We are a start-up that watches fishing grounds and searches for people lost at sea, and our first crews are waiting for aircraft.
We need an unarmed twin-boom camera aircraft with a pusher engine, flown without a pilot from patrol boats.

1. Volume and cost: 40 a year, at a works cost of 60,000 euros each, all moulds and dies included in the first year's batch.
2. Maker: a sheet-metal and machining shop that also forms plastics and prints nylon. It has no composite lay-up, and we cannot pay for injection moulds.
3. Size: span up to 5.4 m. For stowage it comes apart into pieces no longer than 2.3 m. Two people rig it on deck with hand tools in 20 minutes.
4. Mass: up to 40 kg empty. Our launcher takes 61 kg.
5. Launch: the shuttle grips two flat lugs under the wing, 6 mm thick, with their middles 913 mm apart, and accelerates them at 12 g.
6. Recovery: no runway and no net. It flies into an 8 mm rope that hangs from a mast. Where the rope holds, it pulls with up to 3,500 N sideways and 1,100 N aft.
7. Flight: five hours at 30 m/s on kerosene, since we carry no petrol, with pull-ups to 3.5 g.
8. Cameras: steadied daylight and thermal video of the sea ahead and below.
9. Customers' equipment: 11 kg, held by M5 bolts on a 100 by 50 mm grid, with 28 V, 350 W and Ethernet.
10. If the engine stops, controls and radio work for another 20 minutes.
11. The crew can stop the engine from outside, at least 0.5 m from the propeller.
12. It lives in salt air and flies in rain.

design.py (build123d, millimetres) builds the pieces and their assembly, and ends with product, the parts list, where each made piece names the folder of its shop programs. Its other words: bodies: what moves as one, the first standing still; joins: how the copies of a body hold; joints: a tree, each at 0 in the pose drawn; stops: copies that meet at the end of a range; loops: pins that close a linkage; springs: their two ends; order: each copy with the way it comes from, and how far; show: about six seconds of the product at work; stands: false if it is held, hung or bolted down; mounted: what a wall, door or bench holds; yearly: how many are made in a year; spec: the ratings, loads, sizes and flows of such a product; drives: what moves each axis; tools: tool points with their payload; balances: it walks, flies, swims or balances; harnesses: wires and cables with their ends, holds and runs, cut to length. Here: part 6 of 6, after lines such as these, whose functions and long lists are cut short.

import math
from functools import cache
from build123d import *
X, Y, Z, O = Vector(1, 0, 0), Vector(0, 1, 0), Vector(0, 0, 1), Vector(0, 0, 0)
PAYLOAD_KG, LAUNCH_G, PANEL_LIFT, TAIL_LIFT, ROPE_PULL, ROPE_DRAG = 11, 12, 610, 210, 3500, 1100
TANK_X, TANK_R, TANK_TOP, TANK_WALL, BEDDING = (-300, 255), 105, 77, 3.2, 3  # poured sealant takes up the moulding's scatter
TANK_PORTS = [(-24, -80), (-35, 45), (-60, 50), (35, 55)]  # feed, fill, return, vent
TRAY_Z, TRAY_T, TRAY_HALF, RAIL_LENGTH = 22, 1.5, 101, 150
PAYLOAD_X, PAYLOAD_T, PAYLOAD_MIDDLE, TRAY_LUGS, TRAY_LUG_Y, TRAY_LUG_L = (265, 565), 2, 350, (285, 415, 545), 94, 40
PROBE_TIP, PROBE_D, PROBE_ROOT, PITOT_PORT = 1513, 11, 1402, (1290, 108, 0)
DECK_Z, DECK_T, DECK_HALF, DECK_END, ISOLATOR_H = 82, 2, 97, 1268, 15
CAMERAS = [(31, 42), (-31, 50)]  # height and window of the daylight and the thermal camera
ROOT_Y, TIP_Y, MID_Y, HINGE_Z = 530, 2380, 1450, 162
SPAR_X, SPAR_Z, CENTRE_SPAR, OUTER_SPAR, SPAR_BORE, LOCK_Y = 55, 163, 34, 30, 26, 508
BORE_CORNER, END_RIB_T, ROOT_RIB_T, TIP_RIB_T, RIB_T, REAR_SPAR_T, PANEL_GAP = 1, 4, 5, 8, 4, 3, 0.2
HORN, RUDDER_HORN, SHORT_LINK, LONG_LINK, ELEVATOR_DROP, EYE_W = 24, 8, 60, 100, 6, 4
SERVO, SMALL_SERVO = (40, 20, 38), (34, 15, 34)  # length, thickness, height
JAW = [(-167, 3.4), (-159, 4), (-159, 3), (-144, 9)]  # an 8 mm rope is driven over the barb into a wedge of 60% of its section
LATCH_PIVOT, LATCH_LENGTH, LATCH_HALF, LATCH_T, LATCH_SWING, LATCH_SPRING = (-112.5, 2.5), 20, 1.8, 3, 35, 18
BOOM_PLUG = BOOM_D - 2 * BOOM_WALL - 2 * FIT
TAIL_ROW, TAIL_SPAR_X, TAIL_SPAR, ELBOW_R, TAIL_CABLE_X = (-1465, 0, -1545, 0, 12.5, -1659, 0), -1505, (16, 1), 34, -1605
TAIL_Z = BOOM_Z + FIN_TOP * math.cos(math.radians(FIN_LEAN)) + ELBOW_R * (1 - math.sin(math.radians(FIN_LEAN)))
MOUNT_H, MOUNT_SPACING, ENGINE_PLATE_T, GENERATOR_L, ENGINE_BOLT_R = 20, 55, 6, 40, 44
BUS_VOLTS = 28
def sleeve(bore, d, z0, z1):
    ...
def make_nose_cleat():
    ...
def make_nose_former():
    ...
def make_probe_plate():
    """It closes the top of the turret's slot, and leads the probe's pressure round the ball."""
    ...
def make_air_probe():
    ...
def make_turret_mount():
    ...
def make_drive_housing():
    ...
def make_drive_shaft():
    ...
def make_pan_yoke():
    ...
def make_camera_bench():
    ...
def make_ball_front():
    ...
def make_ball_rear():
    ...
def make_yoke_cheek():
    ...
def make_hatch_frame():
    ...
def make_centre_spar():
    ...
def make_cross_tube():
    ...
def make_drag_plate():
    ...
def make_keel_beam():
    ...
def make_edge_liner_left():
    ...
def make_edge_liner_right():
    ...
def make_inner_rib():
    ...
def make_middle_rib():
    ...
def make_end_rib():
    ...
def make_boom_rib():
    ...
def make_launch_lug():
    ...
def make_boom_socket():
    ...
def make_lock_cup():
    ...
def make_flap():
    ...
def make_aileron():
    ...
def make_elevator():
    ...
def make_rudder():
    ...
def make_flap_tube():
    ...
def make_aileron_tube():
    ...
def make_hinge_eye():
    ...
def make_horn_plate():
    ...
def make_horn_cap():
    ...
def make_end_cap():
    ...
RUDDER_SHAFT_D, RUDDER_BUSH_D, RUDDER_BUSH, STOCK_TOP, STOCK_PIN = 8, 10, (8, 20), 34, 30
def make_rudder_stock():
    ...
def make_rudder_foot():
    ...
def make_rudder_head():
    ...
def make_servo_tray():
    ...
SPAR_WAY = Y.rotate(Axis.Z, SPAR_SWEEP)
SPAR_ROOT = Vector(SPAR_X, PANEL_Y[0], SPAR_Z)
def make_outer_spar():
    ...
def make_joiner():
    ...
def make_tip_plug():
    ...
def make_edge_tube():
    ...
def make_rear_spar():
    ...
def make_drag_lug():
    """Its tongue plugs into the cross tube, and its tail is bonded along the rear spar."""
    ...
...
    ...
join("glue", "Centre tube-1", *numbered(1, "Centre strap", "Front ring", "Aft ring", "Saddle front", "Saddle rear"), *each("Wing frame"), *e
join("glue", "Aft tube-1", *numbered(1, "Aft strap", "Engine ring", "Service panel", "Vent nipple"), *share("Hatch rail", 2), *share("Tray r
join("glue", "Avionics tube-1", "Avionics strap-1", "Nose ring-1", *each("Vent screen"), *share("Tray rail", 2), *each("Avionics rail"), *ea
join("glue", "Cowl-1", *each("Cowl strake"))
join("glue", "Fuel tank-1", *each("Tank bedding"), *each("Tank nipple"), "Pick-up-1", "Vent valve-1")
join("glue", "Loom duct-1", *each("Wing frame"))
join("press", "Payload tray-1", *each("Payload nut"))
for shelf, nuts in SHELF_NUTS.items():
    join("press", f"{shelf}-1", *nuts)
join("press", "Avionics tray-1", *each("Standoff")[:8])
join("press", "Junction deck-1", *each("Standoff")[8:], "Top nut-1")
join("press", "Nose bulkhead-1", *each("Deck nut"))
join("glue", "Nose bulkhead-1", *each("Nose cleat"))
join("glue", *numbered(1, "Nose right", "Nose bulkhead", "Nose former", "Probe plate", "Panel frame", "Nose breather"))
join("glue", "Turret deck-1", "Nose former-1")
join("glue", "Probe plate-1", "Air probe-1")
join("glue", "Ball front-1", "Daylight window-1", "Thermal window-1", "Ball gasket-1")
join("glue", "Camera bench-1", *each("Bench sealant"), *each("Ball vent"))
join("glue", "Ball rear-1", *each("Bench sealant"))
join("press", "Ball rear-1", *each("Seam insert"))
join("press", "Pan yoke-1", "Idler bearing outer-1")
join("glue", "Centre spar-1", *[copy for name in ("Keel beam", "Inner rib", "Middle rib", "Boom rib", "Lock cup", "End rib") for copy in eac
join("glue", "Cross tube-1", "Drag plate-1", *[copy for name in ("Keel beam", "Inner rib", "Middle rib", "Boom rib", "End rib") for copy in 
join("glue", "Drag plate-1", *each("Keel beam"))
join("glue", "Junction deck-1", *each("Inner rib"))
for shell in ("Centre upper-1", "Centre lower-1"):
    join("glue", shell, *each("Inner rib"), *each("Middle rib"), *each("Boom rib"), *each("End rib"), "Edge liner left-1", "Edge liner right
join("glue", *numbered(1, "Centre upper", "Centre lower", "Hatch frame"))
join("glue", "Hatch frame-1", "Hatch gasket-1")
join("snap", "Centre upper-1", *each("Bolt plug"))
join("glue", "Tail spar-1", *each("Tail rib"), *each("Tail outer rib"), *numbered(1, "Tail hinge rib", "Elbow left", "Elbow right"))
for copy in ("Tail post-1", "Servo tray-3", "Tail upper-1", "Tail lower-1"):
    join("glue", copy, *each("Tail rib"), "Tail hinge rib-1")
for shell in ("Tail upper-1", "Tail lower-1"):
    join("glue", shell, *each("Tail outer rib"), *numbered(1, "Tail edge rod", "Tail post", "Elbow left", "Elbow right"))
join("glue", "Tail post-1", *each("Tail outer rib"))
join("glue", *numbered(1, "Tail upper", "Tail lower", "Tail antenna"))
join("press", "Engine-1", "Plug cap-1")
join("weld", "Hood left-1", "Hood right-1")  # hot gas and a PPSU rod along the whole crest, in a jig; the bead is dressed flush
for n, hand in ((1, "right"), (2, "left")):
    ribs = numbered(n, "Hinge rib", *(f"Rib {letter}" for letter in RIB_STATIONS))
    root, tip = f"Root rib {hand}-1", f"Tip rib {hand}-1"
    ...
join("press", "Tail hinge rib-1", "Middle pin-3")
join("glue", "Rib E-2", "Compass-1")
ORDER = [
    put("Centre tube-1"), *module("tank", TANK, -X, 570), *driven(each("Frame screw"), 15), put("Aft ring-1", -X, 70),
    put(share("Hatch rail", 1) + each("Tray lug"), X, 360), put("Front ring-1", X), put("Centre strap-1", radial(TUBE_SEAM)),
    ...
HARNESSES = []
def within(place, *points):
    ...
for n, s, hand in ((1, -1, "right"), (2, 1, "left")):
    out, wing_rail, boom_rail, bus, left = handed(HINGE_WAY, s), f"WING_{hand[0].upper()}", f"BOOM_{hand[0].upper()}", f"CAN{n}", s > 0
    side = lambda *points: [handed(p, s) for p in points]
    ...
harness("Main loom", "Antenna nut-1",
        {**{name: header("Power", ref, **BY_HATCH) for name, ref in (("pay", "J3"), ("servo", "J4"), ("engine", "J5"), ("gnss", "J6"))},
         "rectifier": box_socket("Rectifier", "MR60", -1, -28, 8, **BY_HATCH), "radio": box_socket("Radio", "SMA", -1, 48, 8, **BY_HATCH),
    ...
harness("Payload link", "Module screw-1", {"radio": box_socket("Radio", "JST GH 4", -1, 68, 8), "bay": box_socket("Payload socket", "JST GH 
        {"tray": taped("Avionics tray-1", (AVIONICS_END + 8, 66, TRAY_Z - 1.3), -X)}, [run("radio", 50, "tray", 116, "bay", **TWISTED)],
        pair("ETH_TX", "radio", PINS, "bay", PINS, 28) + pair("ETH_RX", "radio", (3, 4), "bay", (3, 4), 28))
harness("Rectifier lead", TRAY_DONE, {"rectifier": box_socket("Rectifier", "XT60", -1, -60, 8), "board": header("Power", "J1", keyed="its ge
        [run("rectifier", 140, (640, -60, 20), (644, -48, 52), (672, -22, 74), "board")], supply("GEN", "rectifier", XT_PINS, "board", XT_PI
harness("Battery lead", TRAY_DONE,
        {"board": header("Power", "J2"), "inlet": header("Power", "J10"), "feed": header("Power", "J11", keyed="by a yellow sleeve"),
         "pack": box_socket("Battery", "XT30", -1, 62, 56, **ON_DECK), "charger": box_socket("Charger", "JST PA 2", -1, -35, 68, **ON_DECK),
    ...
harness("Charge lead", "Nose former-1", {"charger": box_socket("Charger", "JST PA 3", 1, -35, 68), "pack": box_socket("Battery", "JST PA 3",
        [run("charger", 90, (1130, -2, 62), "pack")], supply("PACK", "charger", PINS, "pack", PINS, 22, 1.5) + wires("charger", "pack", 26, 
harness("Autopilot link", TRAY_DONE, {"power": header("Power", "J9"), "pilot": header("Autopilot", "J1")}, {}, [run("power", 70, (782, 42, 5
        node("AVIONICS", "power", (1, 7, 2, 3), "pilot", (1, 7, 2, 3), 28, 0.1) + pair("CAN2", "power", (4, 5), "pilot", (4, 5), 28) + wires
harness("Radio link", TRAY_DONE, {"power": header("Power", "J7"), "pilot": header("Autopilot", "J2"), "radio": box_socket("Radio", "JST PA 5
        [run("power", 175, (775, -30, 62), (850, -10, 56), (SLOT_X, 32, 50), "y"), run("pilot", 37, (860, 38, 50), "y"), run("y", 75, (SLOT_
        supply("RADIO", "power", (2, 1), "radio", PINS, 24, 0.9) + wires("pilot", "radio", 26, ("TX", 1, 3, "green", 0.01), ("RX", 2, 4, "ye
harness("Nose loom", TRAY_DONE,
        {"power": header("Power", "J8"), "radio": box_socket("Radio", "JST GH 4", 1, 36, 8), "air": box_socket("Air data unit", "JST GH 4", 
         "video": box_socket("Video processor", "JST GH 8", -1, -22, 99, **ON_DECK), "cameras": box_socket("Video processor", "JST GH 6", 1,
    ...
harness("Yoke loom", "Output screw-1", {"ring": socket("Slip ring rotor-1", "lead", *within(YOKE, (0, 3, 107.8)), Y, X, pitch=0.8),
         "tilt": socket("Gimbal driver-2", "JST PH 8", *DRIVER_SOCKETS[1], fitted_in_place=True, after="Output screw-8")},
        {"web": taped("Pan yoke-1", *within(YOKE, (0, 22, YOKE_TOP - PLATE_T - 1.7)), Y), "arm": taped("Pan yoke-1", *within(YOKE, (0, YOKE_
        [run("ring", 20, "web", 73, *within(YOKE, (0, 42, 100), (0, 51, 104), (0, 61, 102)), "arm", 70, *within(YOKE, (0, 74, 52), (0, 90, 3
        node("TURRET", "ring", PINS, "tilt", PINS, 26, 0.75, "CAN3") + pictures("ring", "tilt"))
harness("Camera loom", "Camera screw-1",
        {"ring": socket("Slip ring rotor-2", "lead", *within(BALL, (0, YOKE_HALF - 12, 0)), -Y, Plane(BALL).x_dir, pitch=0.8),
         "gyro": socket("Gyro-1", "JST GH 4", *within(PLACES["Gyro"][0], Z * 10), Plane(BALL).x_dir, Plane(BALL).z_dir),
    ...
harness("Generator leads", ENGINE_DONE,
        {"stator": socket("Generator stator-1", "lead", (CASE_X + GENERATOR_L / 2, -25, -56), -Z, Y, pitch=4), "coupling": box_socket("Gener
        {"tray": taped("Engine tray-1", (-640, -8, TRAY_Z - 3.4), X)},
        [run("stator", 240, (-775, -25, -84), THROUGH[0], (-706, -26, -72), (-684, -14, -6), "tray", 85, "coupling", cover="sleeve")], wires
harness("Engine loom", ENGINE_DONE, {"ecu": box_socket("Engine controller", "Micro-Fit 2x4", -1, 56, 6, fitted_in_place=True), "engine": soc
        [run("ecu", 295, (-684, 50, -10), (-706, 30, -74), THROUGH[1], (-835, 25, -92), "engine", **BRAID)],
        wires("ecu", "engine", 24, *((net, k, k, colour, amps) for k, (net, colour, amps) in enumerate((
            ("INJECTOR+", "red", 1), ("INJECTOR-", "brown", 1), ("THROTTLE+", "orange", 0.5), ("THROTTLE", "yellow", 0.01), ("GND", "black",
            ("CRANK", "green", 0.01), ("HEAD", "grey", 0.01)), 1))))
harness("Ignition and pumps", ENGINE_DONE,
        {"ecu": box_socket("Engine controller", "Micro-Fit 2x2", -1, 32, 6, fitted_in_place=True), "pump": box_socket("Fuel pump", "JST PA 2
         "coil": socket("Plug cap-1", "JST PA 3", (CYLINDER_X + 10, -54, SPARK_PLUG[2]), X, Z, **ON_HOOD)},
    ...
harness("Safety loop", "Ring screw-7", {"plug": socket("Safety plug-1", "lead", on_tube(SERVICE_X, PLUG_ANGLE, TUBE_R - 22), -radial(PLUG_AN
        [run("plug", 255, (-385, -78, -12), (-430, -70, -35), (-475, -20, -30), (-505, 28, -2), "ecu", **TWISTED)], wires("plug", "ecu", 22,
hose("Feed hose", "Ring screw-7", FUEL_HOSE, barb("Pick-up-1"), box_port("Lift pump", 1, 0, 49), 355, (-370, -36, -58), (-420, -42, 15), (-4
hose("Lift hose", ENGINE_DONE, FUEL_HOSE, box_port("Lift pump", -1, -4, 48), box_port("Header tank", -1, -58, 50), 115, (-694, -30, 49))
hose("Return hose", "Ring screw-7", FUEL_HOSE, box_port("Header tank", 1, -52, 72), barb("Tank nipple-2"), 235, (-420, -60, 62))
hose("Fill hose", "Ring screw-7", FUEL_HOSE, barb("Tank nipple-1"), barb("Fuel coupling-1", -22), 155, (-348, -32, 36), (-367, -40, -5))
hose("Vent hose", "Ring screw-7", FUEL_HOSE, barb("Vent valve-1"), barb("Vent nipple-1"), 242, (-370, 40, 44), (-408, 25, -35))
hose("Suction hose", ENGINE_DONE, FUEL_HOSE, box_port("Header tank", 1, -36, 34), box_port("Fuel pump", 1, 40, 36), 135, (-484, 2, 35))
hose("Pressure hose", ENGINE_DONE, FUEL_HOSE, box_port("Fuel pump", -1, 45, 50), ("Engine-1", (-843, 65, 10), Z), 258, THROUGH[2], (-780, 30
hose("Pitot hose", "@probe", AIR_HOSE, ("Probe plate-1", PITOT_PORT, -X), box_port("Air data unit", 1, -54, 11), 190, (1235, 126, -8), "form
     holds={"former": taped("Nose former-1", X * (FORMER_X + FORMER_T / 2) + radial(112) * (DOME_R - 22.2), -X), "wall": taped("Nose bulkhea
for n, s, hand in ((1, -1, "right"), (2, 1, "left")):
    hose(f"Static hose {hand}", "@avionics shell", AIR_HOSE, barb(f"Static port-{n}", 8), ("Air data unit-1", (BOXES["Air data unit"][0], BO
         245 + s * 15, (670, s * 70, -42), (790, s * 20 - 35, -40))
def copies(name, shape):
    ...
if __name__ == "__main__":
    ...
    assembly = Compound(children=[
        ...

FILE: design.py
        *copies("Panel nut", make_nut(16, 19, 3)),  # Panel nut
        *copies("Satellite antenna", make_satellite_antenna()),  # Satellite antenna
        *copies("Blade antenna", make_blade_antenna()),  # Blade antenna
        *copies("Antenna nut", make_nut(10, 16, 5)),  # Antenna nut
        *copies("Battery", make_box("Battery")),  # Battery
        *copies("Radio", make_box("Radio")),  # Radio
        *copies("Video processor", make_box("Video processor")),  # Video processor
        *copies("Air data unit", make_box("Air data unit")),  # Air data unit
        *copies("Engine controller", make_box("Engine controller")),  # Engine controller
        *copies("Rectifier", make_box("Rectifier")),  # Rectifier
        *copies("Charger", make_box("Charger")),  # Charger
        *copies("Generator coupling", make_box("Generator coupling")),  # Generator coupling
        *copies("Lift pump", make_box("Lift pump")),  # Lift pump
        *copies("Fuel pump", make_box("Fuel pump")),  # Fuel pump
        *copies("Header tank", make_box("Header tank")),  # Header tank
        *copies("Payload socket", make_box("Payload socket")),  # Payload socket
        *copies("Box screw", make_screw("ISO4762", 3, 8)),  # Box screw
        *copies("Clinch nut", make_clinch_nut(3)),  # Clinch nut
        *copies("Power board", make_power_board()),  # Power board
        *copies("Autopilot board", make_autopilot_board()),  # Autopilot board
        *copies("Junction board", make_junction_board()),  # Junction board
        *copies("Standoff", make_standoff()),  # Standoff
        *copies("Board screw", make_screw("ISO4762", 3, 6)),  # Board screw
        *copies("Tray screw", make_screw("ISO4762", 3, 5)),  # Tray screw
        *copies("Ring screw", make_screw("ISO4762", 5, 12)),  # Ring screw
        *copies("Nose former", make_nose_former()),  # Nose former
        *copies("Nose cleat", make_nose_cleat()),  # Nose cleat
        *copies("Probe plate", make_probe_plate()),  # Probe plate
        *copies("Air probe", make_air_probe()),  # Air probe
        *copies("Turret mount", make_turret_mount()),  # Turret mount
        *copies("Drive housing", make_drive_housing()),  # Drive housing
        *copies("Drive shaft", make_drive_shaft()),  # Drive shaft
        *copies("Pan yoke", make_pan_yoke()),  # Pan yoke
        *copies("Yoke cheek", make_yoke_cheek()),  # Yoke cheek
        *copies("Camera bench", make_camera_bench()),  # Camera bench
        *copies("Ball front", make_ball_front()),  # Ball front
        *copies("Ball rear", make_ball_rear()),  # Ball rear
        *copies("Nose screw", make_screw("ISO7380", 3, 8)),  # Nose screw
        *copies("Deck nut", make_clinch_nut(4)),  # Deck nut
        *copies("Deck screw", make_screw("ISO4762", 4, 8)),  # Deck screw
        *copies("Panel screw", make_screw("TAPPING", 2.2, 9.5)),  # Panel screw
        *copies("Nose breather", make_nose_breather()),  # Nose breather
        *copies("Isolator", make_buffer(15, ISOLATOR_H, 4)),  # Isolator
        *copies("Isolator screw", make_screw("ISO7380", 4, 6)),  # Isolator screw
        *copies("Turret washer", sleeve(4.3, 9, 0, 0.8)),  # Turret washer
        *copies("Turret screw", make_screw("ISO7380", 4, 8)),  # Turret screw
        *copies("Drive bearing outer", sleeve(36.1, 42, 0, 7)),  # Drive bearing outer
        *copies("Drive bearing inner", sleeve(30, 36, 0, 7)),  # Drive bearing inner
        *copies("Circlip", make_circlip()),  # Circlip
        *copies("Motor stator", make_motor_stator()),  # Motor stator
        *copies("Motor rotor", sleeve(26, 33.8, 13.5, 21.5)),  # Motor rotor
        *copies("Encoder ring", sleeve(26, 34, 21.5, 28)),  # Encoder ring
        *copies("Gimbal driver", make_drive_board()),  # Gimbal driver
        *copies("Slip ring body", make_slip_ring_body()),  # Slip ring body
        *copies("Slip ring rotor", make_slip_ring_rotor()),  # Slip ring rotor
        *copies("Housing screw", make_screw("ISO4762", 3, 6)),  # Housing screw
        *copies("Output screw", make_screw("ISO7380", 3, 8)),  # Output screw
        *copies("Driver screw", make_screw("ISO4762", 2.5, 6)),  # Driver screw
        *copies("Idler bearing outer", make_idler_bearing_outer()),  # Idler bearing outer
        *copies("Idler bearing inner", make_idler_bearing_inner()),  # Idler bearing inner
        *copies("Tilt axle", make_tilt_axle()),  # Tilt axle
        *copies("Axle nut", make_nut(3, 5.5, 1.5)),  # Axle nut
        *copies("Gyro", make_gyro()),  # Gyro
        *copies("Gyro screw", make_screw("ISO4762", 2.5, 5)),  # Gyro screw
        *copies("Daylight camera", make_camera(55, 58, 89, 42)),  # Daylight camera
        *copies("Thermal camera", make_camera(58, 58, 62, 50)),  # Thermal camera
        *copies("Daylight window", make_window(CAMERAS[0][1])),  # Daylight window
        *copies("Thermal window", make_window(CAMERAS[1][1])),  # Thermal window
        *copies("Camera screw", make_screw("ISO4762", 3, 12)),  # Camera screw
        *copies("Shell screw", make_screw("ISO4762", 3, 6)),  # Shell screw
        *copies("Seam screw", make_screw("ISO4762", 3, 12)),  # Seam screw
        *copies("Seam insert", make_insert(3, 6)),  # Seam insert
        *copies("Ball gasket", make_ball_gasket()),  # Ball gasket
        *copies("Bench sealant", make_bench_sealant()),  # Bench sealant
        *copies("Ball vent", make_ball_vent()),  # Ball vent
        *copies("Cheek screw", make_screw("ISO4762", 3, 6)),  # Cheek screw
        *copies("Centre spar", make_centre_spar()),  # Centre spar
        *copies("Keel beam", make_keel_beam()),  # Keel beam
        *copies("Inner rib", make_inner_rib()),  # Inner rib
        *copies("Middle rib", make_middle_rib()),  # Middle rib
        *copies("Boom rib", make_boom_rib()),  # Boom rib
        *copies("End rib", make_end_rib()),  # End rib
        *copies("Launch lug", make_launch_lug()),  # Launch lug
        *copies("Cross tube", make_cross_tube()),  # Cross tube
        *copies("Drag plate", make_drag_plate()),  # Drag plate
        *copies("Hatch frame", make_hatch_frame()),  # Hatch frame
        *copies("Hatch gasket", make_hatch_gasket()),  # Hatch gasket
        *copies("Bolt plug", make_bolt_plug()),  # Bolt plug
        *copies("Edge liner left", make_edge_liner_left()),  # Edge liner left
        *copies("Edge liner right", make_edge_liner_right()),  # Edge liner right
        *copies("Boom socket", make_boom_socket()),  # Boom socket
        *copies("Lock cup", make_lock_cup()),  # Lock cup
        *copies("Lock bolt", make_screw("ISO4762", 8, 35)),  # Lock bolt
        *copies("Drag screw", make_screw("ISO4762", 5, 16)),  # Drag screw
        *copies("Wing bolt", make_screw("ISO4762", 8, 90)),  # Wing bolt
        *copies("Lug screw", make_screw("ISO4762", 6, 20)),  # Lug screw
        *copies("Front socket screw", make_screw("ISO4762", 6, 45)),  # Front socket screw
        *copies("Rear socket screw", make_screw("ISO4762", 6, 25)),  # Rear socket screw
        *copies("Boom screw", make_screw("ISO7380", 4, 6)),  # Boom screw
        *copies("Top screw", make_screw("ISO4762", 5, 35)),  # Top screw
        *copies("Top nut", make_clinch_nut(5)),  # Top nut
        *copies("Wing socket", make_wing_connector(END_RIB_T)),  # Wing socket
        *copies("Wing socket screw", make_screw("ISO4762", 3, 6)),  # Wing socket screw
        *copies("Wing plug", make_wing_connector(ROOT_RIB_T)),  # Wing plug
        *copies("Wing plug screw", make_screw("ISO4762", 3, 6)),  # Wing plug screw
        *copies("Boom receptacle", make_boom_connector(40.8)),  # Boom receptacle
        *copies("Boom plug", make_boom_connector(BOOM_PLUG)),  # Boom plug
        *copies("Boom receptacle pin", make_pin(2, 8)),  # Boom receptacle pin
        *copies("Boom plug pin", make_pin(2, 8)),  # Boom plug pin
        *copies("Outer spar", make_outer_spar()),  # Outer spar
        *copies("Joiner", make_joiner()),  # Joiner
        *copies("Tip plug", make_tip_plug()),  # Tip plug
        *copies("Edge tube", make_edge_tube()),  # Edge tube
        *copies("Rear spar", make_rear_spar()),  # Rear spar
        *copies("Drag lug", make_drag_lug()),  # Drag lug
        *copies("Upper strip", make_upper_strip()),  # Upper strip
        *copies("Lower strip", make_lower_strip()),  # Lower strip
        *copies("Stringer", make_stringer()),  # Stringer
        *copies("Compass", make_compass()),  # Compass
        *copies("Rib A", make_rib_a()),  # Rib A
        *copies("Rib B", make_rib_b()),  # Rib B
        *copies("Rib C", make_rib_c()),  # Rib C
        *copies("Rib D", make_rib_d()),  # Rib D
        *copies("Rib E", make_rib_e()),  # Rib E
        *copies("Rib F", make_rib_f()),  # Rib F
        *copies("Hinge rib", make_hinge_rib()),  # Hinge rib
        *copies("Root rib right", make_root_rib_right()),  # Root rib right
        *copies("Tip rib right", make_tip_rib_right()),  # Tip rib right
        *copies("Hook right", make_hook_right()),  # Hook right
        *copies("Elbow right", make_elbow_right()),  # Elbow right
        *copies("Root rib left", make_root_rib_left()),  # Root rib left
        *copies("Tip rib left", make_tip_rib_left()),  # Tip rib left
        *copies("Hook left", make_hook_left()),  # Hook left
        *copies("Elbow left", make_elbow_left()),  # Elbow left
        *copies("Throat block", make_throat_block()),  # Throat block
        *copies("Latch barrel", make_latch_barrel()),  # Latch barrel
        *copies("Latch", make_latch()),  # Latch
        *copies("Latch spring", make_latch_spring()),  # Latch spring
        *copies("Latch pin", make_pin(2, 10)),  # Latch pin
        *copies("Stop pin", make_pin(2, 16)),  # Stop pin
        *copies("Cap screw", make_screw("ISO4762", 4, 12)),  # Cap screw
        *copies("Hook screw", make_screw("ISO4762", 5, 35)),  # Hook screw
        *copies("Tip lamp", make_tip_lamp()),  # Tip lamp
        *copies("Cable bush", make_cable_bush()),  # Cable bush
        *copies("Wing dowel", make_pin(6, 20)),  # Wing dowel
        *copies("Boom", make_boom()),  # Boom
        *copies("Boom sleeve", make_boom_sleeve()),  # Boom sleeve
        *copies("Tail cone left", make_tail_cone_left()),  # Tail cone left
        *copies("Tail cone right", make_tail_cone_right()),  # Tail cone right
        *copies("Tail tip", make_tail_tip()),  # Tail tip
        *copies("Rudder hatch", make_rudder_hatch()),  # Rudder hatch
        *copies("Fin skin left", make_fin_skin_left()),  # Fin skin left
        *copies("Fin skin right", make_fin_skin_right()),  # Fin skin right
        *copies("Fin spar", make_fin_spar()),  # Fin spar
        *copies("Fin post", make_fin_post()),  # Fin post
        *copies("Tail spar", make_tail_spar()),  # Tail spar
        *copies("Tail edge rod", make_tail_edge_rod()),  # Tail edge rod
        *copies("Tail outer rib", make_tail_outer_rib()),  # Tail outer rib
        *copies("Tail post", make_tail_post()),  # Tail post
        *copies("Tail rib", make_tail_rib()),  # Tail rib
        *copies("Tail hinge rib", make_tail_hinge_rib()),  # Tail hinge rib
        *copies("Tail upper", make_tail_upper()),  # Tail upper
        *copies("Tail lower", make_tail_lower()),  # Tail lower
        *copies("Tail servo box", make_tail_servo_box()),  # Tail servo box
        *copies("Tail antenna", make_tail_antenna()),  # Tail antenna
        *copies("Fin screw", make_screw("ISO7380", 4, 8)),  # Fin screw
        *copies("Rudder hatch screw", make_screw("ISO4762", 3, 10)),  # Rudder hatch screw
        *copies("Rudder hatch insert", make_insert(3, 6)),  # Rudder hatch insert
        *copies("Fin insert", make_insert(4, 6)),  # Fin insert
        *copies("Flap", make_flap()),  # Flap
        *copies("Aileron", make_aileron()),  # Aileron
        *copies("Elevator", make_elevator()),  # Elevator
        *copies("Flap tube", make_flap_tube()),  # Flap tube
        *copies("Aileron tube", make_aileron_tube()),  # Aileron tube
        *copies("Hinge eye", make_hinge_eye()),  # Hinge eye
        *copies("Horn cap", make_horn_cap()),  # Horn cap
        *copies("Horn plate", make_horn_plate()),  # Horn plate
        *copies("End cap", make_end_cap()),  # End cap
        *copies("Rudder", make_rudder()),  # Rudder
        *copies("Rudder foot", make_rudder_foot()),  # Rudder foot
        *copies("Rudder stock", make_rudder_stock()),  # Rudder stock
        *copies("Rudder bush", sleeve(RUDDER_SHAFT_D, RUDDER_BUSH_D, *RUDDER_BUSH)),  # Rudder bush
        *copies("Stock pin", make_pin(2, 14)),  # Stock pin
        *copies("Rudder head", make_rudder_head()),  # Rudder head
        *copies("Servo tray", make_servo_tray()),  # Servo tray
        *copies("Servo case", make_servo_case(SERVO)),  # Servo case
        *copies("Servo arm", make_servo_arm(HORN)),  # Servo arm
        *copies("Rudder servo case", make_servo_case(SMALL_SERVO)),  # Rudder servo case
        *copies("Rudder servo arm", make_servo_arm(RUDDER_HORN)),  # Rudder servo arm
        *copies("Pushrod", make_pushrod(SHORT_LINK)),  # Pushrod
        *copies("Pushrod ball", make_rod_ball()),  # Pushrod ball
        *copies("Long pushrod", make_pushrod(LONG_LINK)),  # Long pushrod
        *copies("Long pushrod ball", make_rod_ball()),  # Long pushrod ball
        *copies("Servo screw", make_screw("ISO7380", 3, 25)),  # Servo screw
        *copies("Rudder servo screw", make_screw("TAPPING", 2.9, 9.5)),  # Rudder servo screw
        *copies("Cover screw", make_screw("ISO4762", 3, 10)),  # Cover screw
        *copies("Middle pin", make_pin(4, 30)),  # Middle pin
        *copies("Root pin", make_pin(4, 24)),  # Root pin
        *copies("Tip pin", make_pin(4, 24)),  # Tip pin
        *copies("Rudder pin", make_pin(4, 24)),  # Rudder pin
        *copies("Elevator pin", make_pin(4, 24)),  # Elevator pin
        *copies("Hood left", make_hood_left()),  # Hood left
        *copies("Hood right", make_hood_right()),  # Hood right
        *copies("Heat shield", make_heat_shield()),  # Heat shield
        *copies("Hood spacer", make_hood_spacer()),  # Hood spacer
        *copies("Hub plate", make_hub_plate()),  # Hub plate
        *copies("Engine", make_engine()),  # Engine
        *copies("Crankshaft", make_crankshaft()),  # Crankshaft
        *copies("Generator stator", make_generator_stator()),  # Generator stator
        *copies("Generator rotor", make_generator_rotor()),  # Generator rotor
        *copies("Rotor washer", sleeve(6.6, 22, 0, 2)),  # Rotor washer
        *copies("Rotor screw", make_screw("ISO4762", 6, 12)),  # Rotor screw
        *copies("Plug cap", make_plug_cap()),  # Plug cap
        *copies("Muffler", make_muffler()),  # Muffler
        *copies("Propeller", make_propeller()),  # Propeller
        *copies("Engine mount", make_buffer(25, MOUNT_H, 6, 18)),  # Engine mount
        *copies("Mount nut", make_mount_nut()),  # Mount nut
        *copies("Mount washer", sleeve(6.5, 10.8, 0, 1.8)),  # Mount washer
        *copies("Mount screw", make_screw("ISO4762", 6, 14)),  # Mount screw
        *copies("Engine bolt", make_screw("ISO4762", 6, 55)),  # Engine bolt
        *copies("Muffler screw", make_screw("ISO4762", 5, 35)),  # Muffler screw
        *copies("Inner hood bush", make_hood_bush()),  # Inner hood bush
        *copies("Outer hood bush", make_hood_bush()),  # Outer hood bush
        *copies("Hood screw", make_screw("ISO7380", 4, 16)),  # Hood screw
        *copies("Hood tie screw", make_screw("ISO7380", 4, 8)),  # Hood tie screw
        *copies("Propeller screw", make_screw("ISO4762", 5, 40)),  # Propeller screw
        *copies("Grommet", make_grommet()),  # Grommet
    ])

product = {
    "name": "Twin-boom camera aircraft",
    "yearly": 40,
    "pieces": PIECES,
    "bodies": BODIES,
    "joins": JOINS,
    "joints": JOINTS,
    "loops": LOOPS,
    "stops": STOPS,
    "springs": SPRINGS,
    "drives": MOTORS,
    "tools": [{"on": "Payload tray-1", "at": world((PAYLOAD_MIDDLE, 0, TRAY_Z)), "payload_kg": PAYLOAD_KG},
              {"on": "Daylight window-1", "at": world(PLACES["Daylight window"][0].position), "payload_kg": 0}],
    "balances": True,
    "stands": False,  # it has no undercarriage: on the ground the launcher holds it by its lugs
    "mounted": each("Launch lug"),  # gripped by the launcher's shuttle and let go, not bolted
    "harnesses": HARNESSES,
    "order": ORDER,
    "show": [{"move": {"propeller": 720, "right flap": 30, "left flap": 30, "right elevator": -25, "left elevator": -25, "turret tilt": 50}, "seconds": 1.5, "steady": True},
             {"move": {"propeller": 1440, "right flap": 0, "left flap": 0, "right aileron": -20, "left aileron": 20, "right rudder": 25, "left rudder": 25, "turret pan": -40, "turret tilt": 0},
              "seconds": 1.5, "steady": True},
             {"move": {"propeller": 2160, "right aileron": 20, "left aileron": -20, "right rudder": -25, "left rudder": -25, "right elevator": 20, "left elevator": 20, "turret pan": 40,
                       "right latch": LATCH_SWING}, "seconds": 1.5, "steady": True},
             {"move": {"propeller": 2880, "right aileron": 0, "left aileron": 0, "right rudder": 0, "left rudder": 0, "right elevator": 0, "left elevator": 0, "turret pan": 0, "right latch": 0},
              "seconds": 1.5, "steady": True}],
    "spec": {"size": [None, 4870, None], "volts": BUS_VOLTS,
             "grams": 36000,  # empty; battery and rectifier stand forward, so that it is stable with neither fuel nor payload
             "loads": [{"on": "Outer spar-2", "newtons": PANEL_LIFT, "way": [0, 0, 1], "at": world(SPAR_ROOT + SPAR_WAY * 800)},
                       {"on": "Throat block-2", "newtons": ROPE_PULL, "way": [0, 1, 0], "at": world((JAW[0][0] + 1, TIP_Y + JAW[0][1], SPAR_Z))},
                       {"on": "Throat block-2", "newtons": ROPE_DRAG, "way": [-1, 0, 0], "at": world((JAW[0][0], TIP_Y + JAW[0][1] / 2, SPAR_Z))},
                       {"on": "Tail spar-1", "newtons": TAIL_LIFT, "way": [0, 0, -1], "at": world((TAIL_SPAR_X, 0, TAIL_Z))},
                       {"on": "Payload tray-1", "newtons": round(9.81 * PAYLOAD_KG * LAUNCH_G), "way": [-1, 0, 0], "at": world((PAYLOAD_MIDDLE, 0, TRAY_Z))}],
             "flows": [{"of": "kerosene", "bar": 0.5, "in": world((TANK_X[0] - 5, *TANK_PORTS[1])), "out": world(*within(PLACES["Pick-up"][0], (0, 0, 5))), "bore": 2},
                       {"of": "air", "bar": 0.02, "in": world(X * (PROBE_TIP - 2)), "out": world(Vector(PITOT_PORT) + X * 2), "bore": 2}]},
}
